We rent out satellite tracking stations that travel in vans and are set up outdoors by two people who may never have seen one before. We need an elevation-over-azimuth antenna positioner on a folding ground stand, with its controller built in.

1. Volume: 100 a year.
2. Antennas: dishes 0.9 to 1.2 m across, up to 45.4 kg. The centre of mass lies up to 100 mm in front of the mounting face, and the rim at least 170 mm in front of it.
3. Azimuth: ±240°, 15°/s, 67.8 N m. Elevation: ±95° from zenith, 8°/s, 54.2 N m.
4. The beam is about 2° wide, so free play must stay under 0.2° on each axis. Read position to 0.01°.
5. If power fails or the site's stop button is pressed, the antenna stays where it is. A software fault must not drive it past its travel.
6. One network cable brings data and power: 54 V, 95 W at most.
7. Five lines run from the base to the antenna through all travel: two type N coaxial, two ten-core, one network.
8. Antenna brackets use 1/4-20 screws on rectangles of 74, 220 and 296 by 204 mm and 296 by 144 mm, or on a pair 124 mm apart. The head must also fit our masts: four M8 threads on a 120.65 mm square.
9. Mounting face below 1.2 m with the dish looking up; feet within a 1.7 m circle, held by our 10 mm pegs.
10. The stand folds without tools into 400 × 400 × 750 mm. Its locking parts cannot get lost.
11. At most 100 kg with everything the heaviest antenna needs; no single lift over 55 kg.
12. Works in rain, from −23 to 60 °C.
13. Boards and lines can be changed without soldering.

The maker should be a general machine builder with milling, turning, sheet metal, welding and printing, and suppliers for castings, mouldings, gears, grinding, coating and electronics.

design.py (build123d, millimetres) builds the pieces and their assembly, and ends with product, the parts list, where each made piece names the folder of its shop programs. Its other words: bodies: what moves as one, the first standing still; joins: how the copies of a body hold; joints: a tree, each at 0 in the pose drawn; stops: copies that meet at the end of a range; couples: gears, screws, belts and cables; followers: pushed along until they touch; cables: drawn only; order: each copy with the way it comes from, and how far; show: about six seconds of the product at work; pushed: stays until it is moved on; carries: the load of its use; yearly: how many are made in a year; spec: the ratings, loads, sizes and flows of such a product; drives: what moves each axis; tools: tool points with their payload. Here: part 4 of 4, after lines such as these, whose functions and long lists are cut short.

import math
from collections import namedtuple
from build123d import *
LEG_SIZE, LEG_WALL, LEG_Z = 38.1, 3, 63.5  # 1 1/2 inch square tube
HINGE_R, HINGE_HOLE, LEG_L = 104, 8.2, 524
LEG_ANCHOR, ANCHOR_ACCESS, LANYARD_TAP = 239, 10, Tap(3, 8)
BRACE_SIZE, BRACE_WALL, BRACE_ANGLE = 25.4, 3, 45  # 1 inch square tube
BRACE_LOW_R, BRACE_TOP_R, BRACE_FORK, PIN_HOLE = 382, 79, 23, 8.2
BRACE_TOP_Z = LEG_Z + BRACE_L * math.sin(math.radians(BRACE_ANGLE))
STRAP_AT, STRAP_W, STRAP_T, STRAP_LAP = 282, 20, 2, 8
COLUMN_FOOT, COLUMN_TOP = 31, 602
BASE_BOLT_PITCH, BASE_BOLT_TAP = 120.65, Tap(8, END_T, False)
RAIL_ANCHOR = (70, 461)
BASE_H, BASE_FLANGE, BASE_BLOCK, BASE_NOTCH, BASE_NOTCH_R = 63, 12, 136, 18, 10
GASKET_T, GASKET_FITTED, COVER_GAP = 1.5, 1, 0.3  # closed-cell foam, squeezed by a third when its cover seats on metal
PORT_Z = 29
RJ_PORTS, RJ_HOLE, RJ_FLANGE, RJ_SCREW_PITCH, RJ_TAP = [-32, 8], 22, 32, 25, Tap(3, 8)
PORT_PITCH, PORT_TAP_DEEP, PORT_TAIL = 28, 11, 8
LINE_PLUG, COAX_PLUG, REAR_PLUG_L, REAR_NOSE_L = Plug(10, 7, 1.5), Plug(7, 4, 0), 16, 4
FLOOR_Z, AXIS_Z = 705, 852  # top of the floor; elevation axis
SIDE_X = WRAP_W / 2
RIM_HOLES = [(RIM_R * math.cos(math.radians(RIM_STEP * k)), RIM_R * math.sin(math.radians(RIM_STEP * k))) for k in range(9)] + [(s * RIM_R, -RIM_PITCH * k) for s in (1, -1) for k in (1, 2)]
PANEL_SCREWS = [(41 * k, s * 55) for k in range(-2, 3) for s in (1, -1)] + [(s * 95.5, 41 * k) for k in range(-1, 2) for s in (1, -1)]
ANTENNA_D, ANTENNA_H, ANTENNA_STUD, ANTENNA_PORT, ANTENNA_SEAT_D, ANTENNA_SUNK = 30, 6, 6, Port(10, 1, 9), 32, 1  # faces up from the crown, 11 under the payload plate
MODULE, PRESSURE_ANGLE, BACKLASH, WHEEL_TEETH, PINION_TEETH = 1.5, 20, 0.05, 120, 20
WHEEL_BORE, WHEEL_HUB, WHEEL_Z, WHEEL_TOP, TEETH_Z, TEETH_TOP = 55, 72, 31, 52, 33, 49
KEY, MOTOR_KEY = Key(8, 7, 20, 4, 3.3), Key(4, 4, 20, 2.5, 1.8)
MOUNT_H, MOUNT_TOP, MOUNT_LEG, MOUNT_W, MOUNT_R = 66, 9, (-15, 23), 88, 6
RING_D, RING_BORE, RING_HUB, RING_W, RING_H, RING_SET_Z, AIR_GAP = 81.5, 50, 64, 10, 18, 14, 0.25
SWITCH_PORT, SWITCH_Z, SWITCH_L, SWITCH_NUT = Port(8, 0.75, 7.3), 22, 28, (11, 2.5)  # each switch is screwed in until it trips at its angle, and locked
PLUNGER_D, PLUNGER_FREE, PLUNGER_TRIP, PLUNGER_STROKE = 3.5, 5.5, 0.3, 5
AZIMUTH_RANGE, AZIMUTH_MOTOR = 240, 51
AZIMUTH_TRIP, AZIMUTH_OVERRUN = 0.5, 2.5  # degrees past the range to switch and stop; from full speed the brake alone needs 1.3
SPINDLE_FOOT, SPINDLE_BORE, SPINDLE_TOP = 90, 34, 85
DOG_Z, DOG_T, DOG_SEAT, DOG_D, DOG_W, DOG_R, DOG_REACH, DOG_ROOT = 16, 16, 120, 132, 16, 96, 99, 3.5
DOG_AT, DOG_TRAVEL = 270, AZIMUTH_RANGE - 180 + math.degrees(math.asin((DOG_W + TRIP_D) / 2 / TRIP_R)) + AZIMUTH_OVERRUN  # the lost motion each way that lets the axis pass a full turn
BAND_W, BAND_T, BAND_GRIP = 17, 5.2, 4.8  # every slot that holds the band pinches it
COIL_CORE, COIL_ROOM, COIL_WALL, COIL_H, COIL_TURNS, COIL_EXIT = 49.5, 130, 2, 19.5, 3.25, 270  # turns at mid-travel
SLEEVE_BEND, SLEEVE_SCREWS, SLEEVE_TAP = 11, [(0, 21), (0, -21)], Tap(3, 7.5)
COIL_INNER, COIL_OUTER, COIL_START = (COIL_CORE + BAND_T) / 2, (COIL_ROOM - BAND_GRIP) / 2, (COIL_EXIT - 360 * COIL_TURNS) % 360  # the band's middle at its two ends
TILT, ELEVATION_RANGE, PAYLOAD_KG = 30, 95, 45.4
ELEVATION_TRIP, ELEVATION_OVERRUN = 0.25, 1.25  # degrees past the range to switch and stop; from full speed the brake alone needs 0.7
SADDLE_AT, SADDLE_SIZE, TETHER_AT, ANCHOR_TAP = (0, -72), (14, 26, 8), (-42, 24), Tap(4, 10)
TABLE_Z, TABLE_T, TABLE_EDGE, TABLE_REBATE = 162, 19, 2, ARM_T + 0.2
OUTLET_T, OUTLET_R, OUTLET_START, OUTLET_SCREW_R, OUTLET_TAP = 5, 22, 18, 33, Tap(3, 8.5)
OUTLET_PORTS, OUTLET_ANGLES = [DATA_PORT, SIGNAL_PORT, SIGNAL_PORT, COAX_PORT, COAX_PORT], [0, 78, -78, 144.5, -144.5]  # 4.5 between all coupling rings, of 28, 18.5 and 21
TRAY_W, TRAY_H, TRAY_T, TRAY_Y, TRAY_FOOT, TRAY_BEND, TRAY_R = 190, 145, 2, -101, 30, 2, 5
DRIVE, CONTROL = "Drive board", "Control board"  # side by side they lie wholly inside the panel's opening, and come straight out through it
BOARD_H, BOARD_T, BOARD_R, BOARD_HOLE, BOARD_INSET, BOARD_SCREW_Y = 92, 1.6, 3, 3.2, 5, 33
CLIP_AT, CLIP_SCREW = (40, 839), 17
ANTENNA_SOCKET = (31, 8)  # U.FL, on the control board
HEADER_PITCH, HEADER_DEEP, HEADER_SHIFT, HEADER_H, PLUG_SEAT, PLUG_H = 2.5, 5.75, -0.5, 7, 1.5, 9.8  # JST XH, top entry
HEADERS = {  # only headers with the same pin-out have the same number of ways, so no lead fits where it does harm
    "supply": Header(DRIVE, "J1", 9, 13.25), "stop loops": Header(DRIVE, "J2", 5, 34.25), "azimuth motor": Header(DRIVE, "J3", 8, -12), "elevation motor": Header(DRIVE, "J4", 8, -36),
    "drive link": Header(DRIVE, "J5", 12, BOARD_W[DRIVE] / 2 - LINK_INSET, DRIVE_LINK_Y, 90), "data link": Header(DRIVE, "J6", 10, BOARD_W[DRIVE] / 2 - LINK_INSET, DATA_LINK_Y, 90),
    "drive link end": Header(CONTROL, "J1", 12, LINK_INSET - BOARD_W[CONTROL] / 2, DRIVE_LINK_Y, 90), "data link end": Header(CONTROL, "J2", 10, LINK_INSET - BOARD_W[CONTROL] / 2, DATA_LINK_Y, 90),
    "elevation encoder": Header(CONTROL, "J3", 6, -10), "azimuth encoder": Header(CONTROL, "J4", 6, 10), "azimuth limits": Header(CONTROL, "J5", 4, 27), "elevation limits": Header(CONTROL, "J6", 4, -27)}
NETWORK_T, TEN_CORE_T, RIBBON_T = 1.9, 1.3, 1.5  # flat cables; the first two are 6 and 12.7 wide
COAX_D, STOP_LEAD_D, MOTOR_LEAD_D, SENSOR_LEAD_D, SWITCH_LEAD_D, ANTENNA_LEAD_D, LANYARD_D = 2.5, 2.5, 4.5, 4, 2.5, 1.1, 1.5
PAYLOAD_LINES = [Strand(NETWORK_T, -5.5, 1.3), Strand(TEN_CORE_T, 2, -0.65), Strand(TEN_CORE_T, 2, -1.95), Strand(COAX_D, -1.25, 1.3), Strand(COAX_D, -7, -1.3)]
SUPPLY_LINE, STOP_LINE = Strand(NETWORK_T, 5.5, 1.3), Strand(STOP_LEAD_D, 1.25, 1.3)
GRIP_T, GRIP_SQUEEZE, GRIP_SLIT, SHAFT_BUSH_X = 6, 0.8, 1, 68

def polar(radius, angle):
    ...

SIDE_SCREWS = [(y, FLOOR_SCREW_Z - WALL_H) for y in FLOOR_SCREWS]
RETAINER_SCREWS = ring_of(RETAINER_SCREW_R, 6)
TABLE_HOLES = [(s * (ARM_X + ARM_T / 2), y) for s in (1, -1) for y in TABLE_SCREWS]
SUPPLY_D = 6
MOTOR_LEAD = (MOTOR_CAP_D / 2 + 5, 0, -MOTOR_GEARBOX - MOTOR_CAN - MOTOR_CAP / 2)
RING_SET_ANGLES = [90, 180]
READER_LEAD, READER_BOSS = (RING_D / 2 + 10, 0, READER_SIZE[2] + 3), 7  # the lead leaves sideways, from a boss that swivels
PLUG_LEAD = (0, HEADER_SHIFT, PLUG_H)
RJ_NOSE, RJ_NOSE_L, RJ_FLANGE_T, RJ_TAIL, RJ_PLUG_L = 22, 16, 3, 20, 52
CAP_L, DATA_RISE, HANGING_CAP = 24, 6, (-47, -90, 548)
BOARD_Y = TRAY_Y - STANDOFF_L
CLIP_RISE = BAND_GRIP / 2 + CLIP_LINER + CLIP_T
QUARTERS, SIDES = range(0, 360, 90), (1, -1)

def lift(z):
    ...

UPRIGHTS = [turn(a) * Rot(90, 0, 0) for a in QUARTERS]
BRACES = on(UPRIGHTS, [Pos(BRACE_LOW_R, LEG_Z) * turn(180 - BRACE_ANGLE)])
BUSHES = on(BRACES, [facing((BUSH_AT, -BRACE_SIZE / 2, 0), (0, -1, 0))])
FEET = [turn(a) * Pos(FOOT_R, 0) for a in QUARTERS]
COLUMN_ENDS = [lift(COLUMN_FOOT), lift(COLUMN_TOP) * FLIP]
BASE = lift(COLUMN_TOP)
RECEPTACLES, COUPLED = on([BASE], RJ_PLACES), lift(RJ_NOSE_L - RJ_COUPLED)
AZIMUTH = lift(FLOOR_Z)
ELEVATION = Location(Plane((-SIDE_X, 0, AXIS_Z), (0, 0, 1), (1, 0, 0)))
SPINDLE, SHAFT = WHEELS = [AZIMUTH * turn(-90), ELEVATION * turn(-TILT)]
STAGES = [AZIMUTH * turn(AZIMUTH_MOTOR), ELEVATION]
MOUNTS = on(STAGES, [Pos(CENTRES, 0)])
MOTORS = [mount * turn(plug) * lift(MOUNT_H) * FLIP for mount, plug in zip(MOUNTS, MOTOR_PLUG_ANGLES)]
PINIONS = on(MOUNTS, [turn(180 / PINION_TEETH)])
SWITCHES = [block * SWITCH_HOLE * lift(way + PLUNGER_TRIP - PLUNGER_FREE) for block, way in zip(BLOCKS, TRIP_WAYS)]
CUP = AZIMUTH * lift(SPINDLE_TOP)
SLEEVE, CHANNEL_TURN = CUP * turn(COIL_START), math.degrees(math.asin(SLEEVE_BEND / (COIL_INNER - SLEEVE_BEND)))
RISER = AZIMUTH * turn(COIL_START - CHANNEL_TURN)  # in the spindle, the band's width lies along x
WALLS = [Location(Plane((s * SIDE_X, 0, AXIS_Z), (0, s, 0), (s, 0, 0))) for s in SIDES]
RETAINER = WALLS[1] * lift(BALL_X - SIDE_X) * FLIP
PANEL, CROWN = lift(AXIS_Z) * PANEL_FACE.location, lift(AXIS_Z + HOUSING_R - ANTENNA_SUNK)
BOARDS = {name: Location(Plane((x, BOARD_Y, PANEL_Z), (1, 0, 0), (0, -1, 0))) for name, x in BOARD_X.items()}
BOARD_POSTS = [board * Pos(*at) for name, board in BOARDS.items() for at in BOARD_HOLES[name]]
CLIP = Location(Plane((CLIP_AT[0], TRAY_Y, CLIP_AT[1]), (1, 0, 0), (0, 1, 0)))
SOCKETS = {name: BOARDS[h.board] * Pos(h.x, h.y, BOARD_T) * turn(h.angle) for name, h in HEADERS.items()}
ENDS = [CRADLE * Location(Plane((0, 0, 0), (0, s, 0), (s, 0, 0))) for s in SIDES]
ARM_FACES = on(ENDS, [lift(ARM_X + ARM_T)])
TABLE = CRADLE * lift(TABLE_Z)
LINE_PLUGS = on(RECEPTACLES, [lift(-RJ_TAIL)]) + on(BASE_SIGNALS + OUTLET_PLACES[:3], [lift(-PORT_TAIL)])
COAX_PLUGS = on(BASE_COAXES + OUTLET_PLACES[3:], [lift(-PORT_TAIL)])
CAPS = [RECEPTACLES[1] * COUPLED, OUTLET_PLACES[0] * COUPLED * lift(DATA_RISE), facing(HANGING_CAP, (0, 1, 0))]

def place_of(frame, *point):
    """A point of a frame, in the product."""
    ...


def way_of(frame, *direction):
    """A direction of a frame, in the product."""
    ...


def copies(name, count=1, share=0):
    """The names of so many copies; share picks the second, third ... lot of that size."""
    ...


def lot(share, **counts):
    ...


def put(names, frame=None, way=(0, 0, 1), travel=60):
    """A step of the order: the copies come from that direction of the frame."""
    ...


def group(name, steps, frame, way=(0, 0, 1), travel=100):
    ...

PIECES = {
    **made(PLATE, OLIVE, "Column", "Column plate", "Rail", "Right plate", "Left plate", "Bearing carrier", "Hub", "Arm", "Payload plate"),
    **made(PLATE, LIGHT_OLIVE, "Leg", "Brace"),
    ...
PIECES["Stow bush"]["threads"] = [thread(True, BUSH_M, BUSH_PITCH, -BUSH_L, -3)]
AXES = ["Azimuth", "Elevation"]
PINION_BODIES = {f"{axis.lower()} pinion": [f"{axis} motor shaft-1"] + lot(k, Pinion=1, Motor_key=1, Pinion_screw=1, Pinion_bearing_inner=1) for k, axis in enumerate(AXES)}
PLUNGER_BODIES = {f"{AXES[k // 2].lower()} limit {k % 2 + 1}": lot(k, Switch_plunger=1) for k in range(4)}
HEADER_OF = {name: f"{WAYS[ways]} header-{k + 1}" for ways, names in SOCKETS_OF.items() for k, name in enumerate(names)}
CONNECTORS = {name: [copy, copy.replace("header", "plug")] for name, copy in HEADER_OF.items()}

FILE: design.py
HOUSING = lot(0, Azimuth_bearing_cup=2, Azimuth_seal=1, Bearing_boss=1, Boss_screw=8, Encoder_reader=2, Reader_screw=4, Motor_mount=2, Mount_screw=8, Mount_dowel=4, Azimuth_motor=1,
              Elevation_motor=1, Motor_screw=8, Pinion_bearing_outer=2, Stop_block=4, Stop_dowel=8, Stop_screw=8, Limit_switch=4, Switch_nut=4, Floor=1, Right_plate=1, Left_plate=1, Floor_dowel=4,
              Floor_screw=2 * len(SIDE_SCREWS), Wrap_cover=1, Rim_screw=2 * len(RIM_HOLES), Earth_stud=1, Panel_gasket=1, Panel=1, Panel_screw=len(PANEL_SCREWS), Light_pipe=2, Window_plug=1, Patch_antenna=1,
              Vent=2, Board_tray=1, Tray_screw=3, Standoff=len(BOARD_POSTS), Drive_board=1, Control_board=1, Board_screw=len(BOARD_POSTS), Clinch_nut=1, Harness_clip=1, Clip_screw=1, Bearing_carrier=2,
              Pillar=3, Coil_cup=1, Coil_lid=1, Coil_screw=3, Bearing_shim=1, Bearing_cap=1, Bearing_cap_screw=len(RETAINER_SCREWS),
              Carrier_screw=12, Elevation_bearing_outer=2, Elevation_seal=2, Side_gasket=2, Floor_gasket=2) + ["Boss O-ring-1", *copies("Carrier O-ring", 2)] + [copy for pair in CONNECTORS.values() for copy in pair]
OUTLET_SOCKETS = ["Network socket-1", "Signal socket-3", "Signal socket-4", "Coax socket-3", "Coax socket-4"]
BASE_SOCKETS = [*copies("Network receptacle", 2), *copies("Signal socket", 2), "Stop socket-1", *copies("Coax socket", 2)]
BASE_PLUGS, OUTLET_PLUGS = copies("Line plug", 5) + copies("Coax plug", 2), copies("Line plug", 8)[5:] + copies("Coax plug", 2, 1)
CRADLE_BODY = lot(0, Elevation_shaft=1, Shaft_bush=1, Elevation_trip_pin=1, Elevation_bearing_inner=2, Hub_key=2, Hub=2, End_ring=2, End_ring_screw=8, Hub_dowel=2, Arm=2, Arm_screw=12, Outlet_gasket=2, Outlet_plate=1,
                  Blanking_plate=1, Outlet_screw=10, Cable_saddle=1, Saddle_screw=1, Tether_screw=1, Payload_plate=1, Payload_plate_screw=len(TABLE_HOLES), Weight=2, Weight_dowel=4,
                  Weight_washer=4, Weight_bolt=4) + lot(1, Wheel=1, Wheel_key=1, Shaft_nut=1, Encoder_ring=1, Ring_screw=2, Dust_cap=1) + OUTLET_SOCKETS + OUTLET_PLUGS

STAGE_PLATES = ["Floor-1", "Left plate-1"]
PRESSED = [("Spindle dowel-1", "Spindle-1"), ("Base bush-1", "Base-1"), ("Shaft bush-1", "Elevation shaft-1"), ("Azimuth seal-1", "Bearing boss-1"), ("Clinch nut-1", "Board tray-1"),
           ("Azimuth trip pin-1", "Wheel-1"), ("Elevation trip pin-1", "Wheel-2"),
           *[(copy, "Bearing boss-1") for copy in copies("Azimuth bearing cup", 2)],
           *[(copy, "Elevation shaft-1") for copy in copies("Elevation bearing inner", 2)], *[(copy, "Floor-1") for copy in copies("Floor dowel", 4)],
           *[(copy, "Board tray-1") for copy in copies("Standoff", len(BOARD_POSTS))], *zip(BASE_PLUGS + OUTLET_PLUGS, BASE_SOCKETS + OUTLET_SOCKETS),
           *[(copy, STAGE_PLATES[k]) for k in range(2) for copy in lot(k, Mount_dowel=2, Stop_dowel=4, Pinion_bearing_outer=1)],
           *[(copy, f"{seat}-{k + 1}") for k in range(2) for seat, held in (("Bearing carrier", lot(k, Elevation_seal=1)), ("Hub", lot(k, Hub_dowel=1)), ("Weight", lot(k, Weight_dowel=2))) for copy in held]]
JOINS = [*[[*pair, "press"] for pair in PRESSED], *[[HEADER_OF[name], f"{h.board}-1", "solder"] for name, h in HEADERS.items()],
         ["Cable strap-1", "Brace-4", "tie"]]  # wound round brace and cable, and closed by its hooks and loops

BACK, X, Y = (0, 0, -1), (1, 0, 0), (0, 1, 0)


def leg_steps(k):
    upright = UPRIGHTS[k]
    foot = [put(lot(k, Foot_plate=1)), put(lot(k, Foot_clevis=1), upright, Y), put(lot(k, Foot_screw=2), FEET[k], BACK)]
    leg = [put(lot(k, Leg=1)), put(lot(k, Foot_lug=1), FEET[k], BACK), put(lot(k, Lug_screw=2), upright, Y), *group(f"foot {k + 1}", foot, FEET[k], BACK), put(lot(k, Foot_pivot=1), upright)]
    brace = [put(lot(k, Brace=1)), put(lot(k, Stow_bush=1), BUSHES[k]), put(lot(k, Bush_nut=1), BUSHES[k], BACK)]
    near, far = zip(copies("Hinge spacer", 2, k), copies("Hinge washer", 2, k))
    return [put(lot(k, Rail=1), upright, X), put(lot(k, Rail_screw=4), upright, X), put(near[0], upright), put(far[0], upright, BACK), *group(f"leg {k + 1}", leg, upright, X),
            put(near[1], upright), put(lot(k, Hinge_bolt=1), upright, travel=80), put(far[1], upright, BACK), put(lot(k, Hinge_nut=1), upright, BACK), put(lot(k, Lanyard_screw=2), upright),
            *group(f"brace {k + 1}", brace, BUSHES[k]), put(lot(k, Detent_pin=2, Pull_ring=2), upright, travel=80)]


def stop_steps(k):
    stage = STAGES[k]
    return [put(lot(k, Mount_dowel=2, Stop_dowel=4), stage), put(lot(k, Pinion_bearing_inner=1, Pinion_bearing_outer=1), stage), put(lot(k, Stop_block=2), stage), put(lot(k, Stop_screw=4), stage),
            *[step for n in (2 * k, 2 * k + 1) for step in (put(lot(n, Limit_switch=1, Switch_plunger=1), SWITCHES[n], BACK, 20), put(lot(n, Switch_nut=1), SWITCHES[n], BACK, 30))]]


def key_step(names, frame, side, travel):
    """A key comes along its shaft and drops into its seat."""
    return {"put": names, "path": [[KEY.h * v for v in way_of(frame, *side)], [travel * v for v in way_of(frame, 0, 0, 1)]]}


def wheel_steps(k):
    frame = WHEELS[k]
    return [key_step(lot(k, Wheel_key=1), frame, X, 220), *group(f"wheel {k + 1}", [put(lot(k, Wheel=1)), put(f"{AXES[k]} trip pin-1", frame, BACK)], frame, travel=280),
            put(lot(k, Shaft_nut=1), frame, travel=240), put(lot(k, Encoder_ring=1), frame, travel=240),
            *[put(copy, frame, (*polar(1, a), 0)) for copy, a in zip(copies("Ring screw", 2, k), RING_SET_ANGLES)]]


def motor_steps(k):
    stage = STAGES[k]
    drive = [put([f"{AXES[k]} motor-1", f"{AXES[k]} motor shaft-1"]), put(lot(k, Motor_key=1), PINIONS[k], X), put(lot(k, Motor_mount=1), stage, BACK), put(lot(k, Motor_screw=4), stage, BACK, 80),
             put(lot(k, Pinion=1), stage, BACK, 80), put(lot(k, Pinion_screw=1), PINIONS[k], X)]
    return [*group(f"drive {k + 1}", drive, stage, travel=280), put(lot(k, Mount_screw=4), stage, travel=260), put(lot(k, Encoder_reader=1), stage, travel=220), put(lot(k, Reader_screw=2), stage, travel=220)]


def bearing(k):
    return lot(k, Elevation_bearing_inner=1, Elevation_bearing_outer=1)


def carrier_steps(k):
    carrier = [put(lot(k, Bearing_carrier=1)), put(lot(k, Elevation_seal=1), WALLS[k]), put(f"Carrier O-ring-{k + 1}", WALLS[k], BACK)]
    located = [put(names, RETAINER) for names in ("Bearing shim-1", bearing(1), "Bearing cap-1", copies("Bearing cap screw", len(RETAINER_SCREWS)))]
    return [*group(f"carrier {k + 1}", carrier + located * k, WALLS[k]), put(lot(k, Carrier_screw=6), WALLS[k]), put(lot(k, Side_gasket=1), WALLS[k], BACK)]


def shaft_steps():
    """The right bearing is pressed on by its inner ring; the left one's inner ring stands on a sleeve, through the seal, while the shaft is pressed in."""
    return [put("Elevation shaft-1"), *wheel_steps(1), put(bearing(0), ENDS[0])]


def arm_steps(k):
    end = ENDS[k]
    return [key_step(lot(k, Hub_key=1), end, Y, 60), *group(f"hub {k + 1}", [put(lot(k, Hub=1)), put(lot(k, Hub_dowel=1), end)], end), put(lot(k, End_ring=1), end), put(lot(k, End_ring_screw=4), end),
            put(lot(k, Arm=1), end), put(lot(k, Arm_screw=6), end), put(lot(k, Outlet_gasket=1), end)]


def weight_steps(k):
    end = ENDS[k]
    return [*group(f"weight {k + 1}", [put(lot(k, Weight=1)), put(lot(k, Weight_dowel=2), end, BACK)], end), put(lot(k, Weight_washer=2), end), put(lot(k, Weight_bolt=2), end, travel=80)]


def plug_step(copy, frame):
    """A plug comes up into the base, and is pushed outward into its socket."""
    return {"put": [copy], "path": [[2 * PORT_TAIL * v for v in way_of(frame, *BACK)], [0, 0, -BASE_H]]}


def board_steps(board):
    steps = [put(f"{board}-1")] + [put(CONNECTORS[name], PANEL) for name, h in HEADERS.items() if h.board == board]
    return group(board.lower(), steps, PANEL)


# Gears and taper rollers are greased; set screws, foot pivots and the screws of spindle, drives, stops, end rings and arms get thread locker
# The harness is made and tested on the bench, with all its plugs; each passes the narrowest bore, 28. Its lower end is plugged into the base before the lid closes,
# and floor, bearings, wheel and cup pass over the rest. At mid-travel it is laid in sleeve and cup and clipped, then led through the shaft and plugged into the outlet plate.
# For service, the panel opens on both boards, their plugs and the fuse; with the arms level and the right plate slackened, the wrap cover lifts off both drives, and the left bearing keeps the axis located.
ORDER = [
    put("Column-1"), *[step for k, end in enumerate(COLUMN_ENDS) for step in (put(lot(k, Column_plate=1), end, BACK), put(lot(k, Column_screw=8), end, BACK))],
    *[step for k in range(4) for step in leg_steps(k)],
    *group("base", [put("Base-1"), *group("spindle", [put("Spindle-1"), put("Spindle dowel-1", BASE, BACK), put("Spindle O-ring-1", BASE, BACK)], BASE),
                    put(copies("Spindle washer", 6), BASE, BACK, 80), put(copies("Spindle screw", 6), BASE, BACK, 80),
                    put(copies("Network receptacle", 2), RECEPTACLES[0]), put(copies("Receptacle screw", 8), RECEPTACLES[0]), put(copies("Coax socket", 2), BASE, Y),
                    put(copies("Signal socket", 2), BASE, X), put("Stop socket-1", BASE, (-1, 0, 0)),
                    put("Base bush-1", BASE, BACK), *map(plug_step, BASE_PLUGS, LINE_PLUGS[:5] + COAX_PLUGS),
                    put("Base gasket-1", BASE, BACK), put("Base lid-1", BASE, BACK), put(copies("Lid screw", 4), BASE, BACK)], BASE),
    put(copies("Base spacer", 4), BASE, travel=200), put(copies("Clamping lever", 4), BASE, travel=200),
    *group("floor", [put("Floor-1"), *group("boss", [put("Bearing boss-1"), put("Boss O-ring-1", AZIMUTH, BACK)], AZIMUTH), put(copies("Boss screw", 8), AZIMUTH), put(lot(0, Azimuth_bearing_cone=1, Azimuth_bearing_cup=1), AZIMUTH, BACK),
                     put("Azimuth seal-1", AZIMUTH, BACK), *[put(lot(k, Floor_dowel=2), wall) for k, wall in enumerate(WALLS)], *stop_steps(0), put("Stop ring-1", AZIMUTH)], AZIMUTH, travel=150),
    put("Preload spacer-1", AZIMUTH, travel=100), put(lot(1, Azimuth_bearing_cone=1, Azimuth_bearing_cup=1), AZIMUTH, travel=100), *wheel_steps(0), put("Cable sleeve-1", AZIMUTH), put(copies("Sleeve screw", 2), AZIMUTH), *motor_steps(0),
    put(copies("Pillar", 3), AZIMUTH, travel=240), *[put(names, AZIMUTH, travel=160) for names in ("Coil cup-1", "Coil lid-1", copies("Coil screw", 3))],
    *group("tray", [put("Board tray-1"), put(copies("Standoff", len(BOARD_POSTS)), PANEL, BACK), put("Clinch nut-1", PANEL), put("Harness clip-1", CLIP), put("Clip screw-1", CLIP)], AZIMUTH, travel=260),
    put(copies("Tray screw", 3), AZIMUTH, travel=260),
    *group("left wall", [put("Left plate-1"), *carrier_steps(1), *stop_steps(1), *group("shaft", shaft_steps(), ELEVATION), *motor_steps(1)], WALLS[1], travel=420),
    put(lot(1, Floor_screw=len(SIDE_SCREWS)), WALLS[1]), put("Shaft bush-1", ENDS[0], travel=100), put(copies("Floor gasket", 2), AZIMUTH, travel=320),
    {"put": ["Wrap cover-1"], "path": [[GASKET_T, 0, 0], [0, 0, 320]]}, put("Patch antenna-1", CROWN),
    *group("right wall", [put("Right plate-1"), *carrier_steps(0), put("Earth stud-1", WALLS[0])], WALLS[0]), put(lot(0, Floor_screw=len(SIDE_SCREWS)), WALLS[0]),
    *[put(lot(k, Rim_screw=len(RIM_HOLES)), wall) for k, wall in enumerate(WALLS)], put(copies("Vent", 2), PANEL),
    *board_steps(DRIVE), *board_steps(CONTROL), put(copies("Board screw", len(BOARD_POSTS)), PANEL), put("Panel gasket-1", PANEL),
    *group("panel", [put("Panel-1"), put(copies("Light pipe", 2), PANEL), put("Window plug-1", PANEL)], PANEL), put(copies("Panel screw", len(PANEL_SCREWS)), PANEL),
    *arm_steps(0), *arm_steps(1),
    *group("outlet", [put("Outlet plate-1"), put(OUTLET_SOCKETS, ENDS[0]), put(OUTLET_PLUGS, ENDS[0], BACK)], ENDS[0]), put("Blanking plate-1", ENDS[1]), *[put(lot(k, Outlet_screw=5), end) for k, end in enumerate(ENDS)],
    put(["Dust cap-2", "Cable saddle-1", "Tether screw-1"], ENDS[0]), put("Saddle screw-1", ENDS[0]),
    put("Payload plate-1", TABLE), put(copies("Payload plate screw", len(TABLE_HOLES)), TABLE), *weight_steps(0), *weight_steps(1),
    put(["Supply plug-1", "Dust cap-1"], RECEPTACLES[0], travel=100), put("Dust cap-3", RECEPTACLES[0], travel=100), put("Bridging plug-1", BASE, (-1, 0, 0)),
    {"put": ["Cable strap-1"], "in_place": "wound"}]

# ---------------------------------------------------------------- harness
CROSS_Z, LOOP_Z, LOOP_ENTRY, LOOP_BEND = 824, 917, 330, 9.2
SLACK_R, SLACK_X, SLACK_TURNS = (7, 11), (86, 144), 1.3  # a loose coil in the shaft, of so many turns at least, lets the outlet plate come out 40 to be plugged
LANE_Y, DROP_Y = -112, BOARD_Y - BOARD_T - PLUG_H - 14.5


def cable(d, finish, *runs, bend=3.2):
    """A cable through corners, each run of them fixed to one body; a corner is rounded to bend x d, or to its fourth value, where there is room."""
    bodies, points, radii = zip(*[(body, Vector(*point[:3]), [*point, bend * d][3]) for body, *corners in runs for point in corners])
    legs = [b - a for a, b in zip(points, points[1:])]
    wanted = [0] + [radius * math.tan(math.radians(a.get_angle(b)) / 2) for a, b, radius in zip(legs, legs[1:], radii[1:])] + [0]
    share = [min(1, leg.length / max(a + b, 1e-9)) for leg, a, b in zip(legs, wanted, wanted[1:])]
    cut = [0] + [w * min(a, b) for w, a, b in zip(wanted[1:], share, share[1:])] + [0]
    through = []
    for k, leg in enumerate(legs):
        way = leg.normalized()
        for body, point in ((bodies[k], points[k] + way * cut[k]), (bodies[k + 1], points[k + 1] - way * cut[k + 1])):
            if not through or math.dist(through[-1][1], tuple(point)) > 1:
                through.append([body, [round(v, 2) for v in point], [round(v, 3) for v in way]])
    return {"d": d, "finish": finish, "through": through}


def wound(frame, count, angles, radii, heights):
    """Corners of a line that winds round the frame's z axis, from the first of each pair to the second."""
    step, between = (angles[1] - angles[0]) / count, lambda pair, k: pair[0] + (pair[1] - pair[0]) * k / (count - 1)
    lead = (heights[1] - heights[0]) / math.radians(step * (count - 1))
    return [(*place_of(frame, *polar(radius / math.cos(math.radians(step / 2)), angles[0] + (k + 0.5) * step), between(heights, k)), radius + lead ** 2 / radius)
            for k in range(count) for radius in [between(radii, k)]]


def leaving(frame, lead, way, length):
    return place_of(frame, *lead), place_of(frame, *[p + length * w for p, w in zip(lead, way)])


def behind(plug, length):
    return leaving(plug, (0, 0, -REAR_PLUG_L), BACK, length)


def beside_the_tray(line):
    return CLIP_AT[0] + line.across, TRAY_Y + CLIP_RISE - line.out


def through_the_azimuth(line, plug):
    """From a plug in the base, up the spindle, round the cable wrap and into the clip."""
    d, across, out = line
    z, (x, y), exit_y = COIL_WALL + BAND_W / 2 - across, beside_the_tray(line), -COIL_OUTER - out
    riser = [place_of(RISER, across, -out, height) for height in (COLUMN_TOP + PORT_Z + 2 * out - FLOOR_Z, SPINDLE_TOP + z)]
    channel = wound(SLEEVE * Pos(COIL_INNER - SLEEVE_BEND, 0), 3, (-90 - CHANNEL_TURN, 0), [SLEEVE_BEND + out] * 2, (z, z))
    coil = wound(SLEEVE, round(8 * COIL_TURNS), (0, 360 * COIL_TURNS), (COIL_INNER + out, COIL_OUTER + out), (z, z))
    return ("stand", *behind(plug, 7), *riser, *channel, coil[0]), ("housing", *coil[1:], place_of(CUP, x, exit_y, z), (x, exit_y, CROSS_Z - out), (x, y, CROSS_Z - out))


def payload_line(line, low_plug, high_plug, angle):
    """One of the five lines that pass both axes. From the clip it stands in a loop of radius 34, which rises and falls as the band winds on the elevation shaft."""
    d, across, out = line
    (x, y), radius = beside_the_tray(line), (RING_BORE + BAND_T) / 2 - out
    loop = [(x, side, LOOP_Z + out, (-radius - y) / 2) for side in (y, -radius)]
    on_shaft = wound(SHAFT, 5, (90 + TILT, LOOP_ENTRY), (radius, radius), [SIDE_X + x] * 2)
    cos, sin = polar(1, LOOP_ENTRY)
    window = (*place_of(SHAFT, (radius + out * sin) / cos, -out, SIDE_X + x), LOOP_BEND - out)
    bush = [place_of(SHAFT, across, -out, SIDE_X + along) for along in (x, SHAFT_BUSH_X + GRIP_T + 2)]
    start = 90 + math.degrees(math.atan2(-out, across))
    sweep = 360 * SLACK_TURNS + (angle - start - 360 * SLACK_TURNS) % 360
    slack = wound(ENDS[0], round(sweep / 72), (start, start + sweep), SLACK_R, SLACK_X)
    return cable(d, "black rubber", *through_the_azimuth(line, low_plug), ("housing", *loop), ("cradle", *on_shaft, window, *bush, *slack, *behind(high_plug, 6)[::-1]))


def into(name, z, aside=0):
    """From the lane over the boards, down in front of a plug and into it."""
    x, y, height = place_of(SOCKETS[name] * Pos(aside, 0), *PLUG_LEAD)
    return (x, LANE_Y, z), (x, DROP_Y, AXIS_Z), (x, DROP_Y, height), (x, y, height)


def housing_line(line, plug, finish, name, z):
    """Supply and stop loops pass the clip with the band, and leave it over the tray's edge."""
    x, y = beside_the_tray(line)
    return cable(line.d, finish, *through_the_azimuth(line, plug), ("housing", (x, y, z), (x - 8, LANE_Y, z), *into(name, z)))


def reader_lead(k, way, length, *corners):
    reader = STAGES[k] * lift(MOUNT_H) * Pos(*READER_LEAD)
    return cable(SENSOR_LEAD_D, "grey plastic", ("housing", *leaving(reader, (0, way * READER_BOSS / 2, 0), (0, way, 0), length), *corners))


def switch_lead(k, z, *corners):
    start, corner = leaving(SWITCHES[k], (0, 0, -SWITCH_L), BACK, 12)
    return cable(SWITCH_LEAD_D, "grey plastic", ("housing", start, corner, *corners, *into(f"{AXES[k // 2].lower()} limits", z, (-1) ** k * HEADER_PITCH)))


def link(name):
    ends = [leaving(SOCKETS[end], PLUG_LEAD, (0, 0, 1), 8) for end in (name, name + " end")]
    return cable(RIBBON_T, "grey plastic", ("housing", *ends[0], *ends[1][::-1]))


def lanyard(frame, *corners):
    return cable(LANYARD_D, "stainless steel", ("stand", *[place_of(frame, *point) for point in corners]), bend=40)


BESIDE_BRACE = lambda along, aside=BRACE_SIZE / 2 + SUPPLY_D / 2 + 0.3: place_of(BRACES[3], along, -7, aside)
# Rails: 54 V, 1.8 A (95 W) comes from an indoor injector on all four pairs, 0.45 A a core, over the supply cable and the supply line to J1 of the drive board.
# There it passes a 2.5 A fuse in a holder, a diode, a clamp, and a 100 V transistor that parts the converters from any surge over 60 V; the data pairs have clamps of their own.
# The drive board makes 24 V, 4 A for motors and brakes and 5 V, 1 A for the logic; the control board makes 3.3 V, 0.5 A from the 5 V.
# Motors (24 V, 1.5 A rated): an H-bridge each, azimuth on J3 limited to 1.7 A and elevation on J4 to 1.5 A; eight cores with the motor's brake and encoder.
# Both at their limits, with brakes and relays, take 3.45 A of the 24 V, and the whole unit 94 W. A chopper burns what a motor feeds back, 11 W from 27.5 V.
# Brakes (24 V, 0.1 A, applied by springs): a transistor each, which releases the brake only while its bridge is driven. A parked axis takes no current.
# Axis encoders (5 V, SSI): J4 and J3 of the control board, with a TVS array on each pair.
# Four limit switches, normally closed: J5 and J6 of the control board. Each opens a gate in its direction's line to the bridge, so the motor stops and its brake falls without the processor.
# Stop button: the site's own, with two normally closed loops from the stop socket to J2 of the drive board, each fused at 0.1 A; as delivered, the bridging plug closes both.
# Each loop holds one of two relays in series before bridges and brakes, and the logic stays on. An open loop also clears a latch that only the operator's reset sets again; both contacts are watched for welding.
# The "drive link" carries 5 V, the PWM and the stop signals, the "data link" Ethernet and motor counts between two grounds.
# Compass and satellite receiver sit on the control board; the receiver feeds the antenna on the crown through its coaxial lead, and takes its fix with the cradle tipped aside.
# One Ethernet, two ten-core and two coaxial lines pass from the base to the outlet plate on the cradle.
CABLES = [
    *[payload_line(*words, OUTLET_START + angle) for *words, angle in zip(PAYLOAD_LINES, LINE_PLUGS[1:4] + COAX_PLUGS[:2], LINE_PLUGS[5:] + COAX_PLUGS[2:], OUTLET_ANGLES)],
    housing_line(SUPPLY_LINE, LINE_PLUGS[0], "blue plastic", "supply", 866),
    housing_line(STOP_LINE, LINE_PLUGS[4], "yellow plastic", "stop loops", 862),
    cable(MOTOR_LEAD_D, "red plastic", ("housing", *leaving(MOTORS[0], MOTOR_LEAD, X, 18), (100, LANE_Y, 895), *into("azimuth motor", 895))),
    cable(MOTOR_LEAD_D, "red plastic", ("housing", *leaving(MOTORS[1], MOTOR_LEAD, X, 30), (80, LANE_Y, 902), *into("elevation motor", 902))),
    reader_lead(0, -1, 50, (72, -84, 784), (72, -84, 884), *into("azimuth encoder", 884)),
    reader_lead(1, 1, 60, (-30, LANE_Y, 888), *into("elevation encoder", 888)),
    cable(ANTENNA_LEAD_D, "grey plastic", ("housing", *leaving(CROWN, (0, 0, -ANTENNA_STUD), BACK, 4), (0, -24, 984), (0, -60, 968), (0, -100, 935), (51, -126, 880), (51, -130, 800),
                                           *leaving(BOARDS[CONTROL], (*ANTENNA_SOCKET, BOARD_T + 2), (-1, 0, 0.3), 12)[::-1]), bend=8),
    switch_lead(0, 870, (107, 20, 760), (104, -90, 760), (104, LANE_Y, 870)),
    switch_lead(1, 874, (-107, 20, 755), (-104, LANE_Y, 755), (-104, LANE_Y, 874)),
    switch_lead(2, 882, (-96, 30, 922), (-96, -80, 922), (-84, LANE_Y, 900), (-66, LANE_Y, 882)),
    switch_lead(3, 878, (-96, LANE_Y, 900), (-70, LANE_Y, 878)),
    link("drive link"), link("data link"),
    # the supply cable goes on to the injector, and the lanyards end in crimped eyes
    cable(SUPPLY_D, "black rubber", ("stand", *leaving(RECEPTACLES[0] * COUPLED, (0, 0, RJ_PLUG_L - 2), (0, 0, 1), 22), (-27, -158, 562), (-25, -127, 494), (-23, -88, 420), (-20, -84, 372),
                                     BESIDE_BRACE(STRAP_AT + 80), BESIDE_BRACE(60), (-25, -352, 92), (-25, -400, 62)), bend=20),
    *[lanyard(upright, (RAIL_ANCHOR[0] + 3, RAIL_ANCHOR[1] - 3, 11), (90, 432, 18), (93, 382, 25), (BRACE_TOP_R + 10, BRACE_TOP_Z - 5, 21)) for upright in UPRIGHTS],
    *[lanyard(upright, (HINGE_R + LEG_ANCHOR - 3.5, LEG_Z, 20.5), (312, LEG_Z, 23), (312, LEG_Z + 3, 42), (350, LEG_Z + 3, 34), (BRACE_LOW_R - 10, LEG_Z - 5, 27)) for upright in UPRIGHTS],
    lanyard(BASE, (RJ_PORTS[0] - RJ_SCREW_PITCH / 2, -74, PORT_Z - RJ_SCREW_PITCH / 2 - 2.5), (HANGING_CAP[0], -78, 4), (HANGING_CAP[0], -78, HANGING_CAP[2] - COLUMN_TOP + 13)),
    cable(LANYARD_D, "black plastic", ("cradle", place_of(ARM_FACES[0], TETHER_AT[0] + 2.5, TETHER_AT[1], 1.5), place_of(ARM_FACES[0], -30, 22, 28), place_of(CAPS[1], -4.5, 0, CAP_L - 4)), bend=20)]

product = {
    "name": "Elevation-over-azimuth antenna positioner on a four-leg stand",
    "yearly": 100,
    "pieces": PIECES,
    "bodies": {"stand": ["Column-1"], "housing": HOUSING, "cradle": CRADLE_BODY, "stop ring": ["Stop ring-1"], **PINION_BODIES, **PLUNGER_BODIES},
    "joins": JOINS,

    # both axes are given from stop block to stop block; the controller keeps inside by their overrun, and the limit switches trip in between
    "joints": [
        {"name": "azimuth", "type": "hinge", "on": "stand", "moves": "housing", "at": [0, 0, FLOOR_Z], "axis": [0, 0, 1], "range": [s * (AZIMUTH_RANGE + AZIMUTH_OVERRUN) for s in (-1, 1)]},
        {"name": "elevation", "type": "hinge", "on": "housing", "moves": "cradle", "at": [0, 0, AXIS_Z], "axis": [-1, 0, 0], "range": [s * (ELEVATION_RANGE + ELEVATION_OVERRUN) - TILT for s in (-1, 1)]},
        *[{"name": name, "type": "hinge", "on": "housing", "moves": name, "at": place_of(mount, 0, 0, WHEEL_Z), "axis": way_of(mount, 0, 0, 1)} for name, mount in zip(PINION_BODIES, MOUNTS)],
        {"name": "stop ring", "type": "hinge", "on": "housing", "moves": "stop ring", "at": [0, 0, FLOOR_Z + DOG_Z], "axis": [0, 0, 1], "range": [-DOG_TRAVEL, DOG_TRAVEL]},
        *[{"name": name, "type": "slide", "on": "housing", "moves": name, "at": place_of(switch, 0, 0, PLUNGER_FREE), "axis": way_of(switch, *BACK), "range": [0, PLUNGER_STROKE]}
          for name, switch in zip(PLUNGER_BODIES, SWITCHES)]],
    "stops": [{"joint": "stop ring", "at": s * DOG_TRAVEL, "between": ["Stop ring-1", block]} for s, block in zip(SIDES, copies("Stop block", 2))]
    + [{"joint": "elevation", "at": -s * (ELEVATION_RANGE + ELEVATION_OVERRUN) - TILT, "between": ["Elevation trip pin-1", block]} for s, block in zip(SIDES, copies("Stop block", 2, 1))],
    "couples": [{"follows": name, "drive": name.split()[0], "ratio": WHEEL_TEETH / PINION_TEETH, "between": lot(k, Pinion=1, Wheel=1)} for k, name in enumerate(PINION_BODIES)],
    "followers": [{"joint": "stop ring", "between": ["Stop ring-1", "Azimuth trip pin-1"], "pushed": True},
                  *[{"joint": name, "between": [*plunger, ("Stop ring-1", "Elevation trip pin-1")[k // 2]], "toward": -1} for k, (name, plunger) in enumerate(PLUNGER_BODIES.items())]],
    "drives": [{"joint": "azimuth", "by": ["Azimuth motor-1", "Azimuth motor shaft-1"], "rated": 67.8, "peak": 80, "speed": 15, "brake": True},
               {"joint": "elevation", "by": ["Elevation motor-1", "Elevation motor shaft-1"], "rated": 54.2, "peak": 135, "speed": 8, "brake": True}],
    "tools": [{"on": "Payload plate-1", "at": place_of(TABLE, 0, 0, TABLE_T), "payload_kg": PAYLOAD_KG}],
    "carries": [{"on": ["Payload plate-1"], "newtons": round(9.81 * PAYLOAD_KG)}],
    "cables": CABLES,
    "order": ORDER,
    "show": [{"move": {"azimuth": -130, "elevation": 55}, "seconds": 1.5}, {"move": {"azimuth": -20, "elevation": -20}, "seconds": 1.5, "steady": True},
             {"move": {"azimuth": 130, "elevation": 55}, "seconds": 1.5, "steady": True}, {"move": {"azimuth": 0, "elevation": -100}, "seconds": 1.5}, {"move": {"elevation": 0}, "seconds": 1}],
    "spec": {"grams": 71000, "volts": 54, "watts": 95, "mates": [["Base-1", f"holes {BASE_BOLT_PITCH}"], ["Payload plate-1", "1/4-20"]]},
}
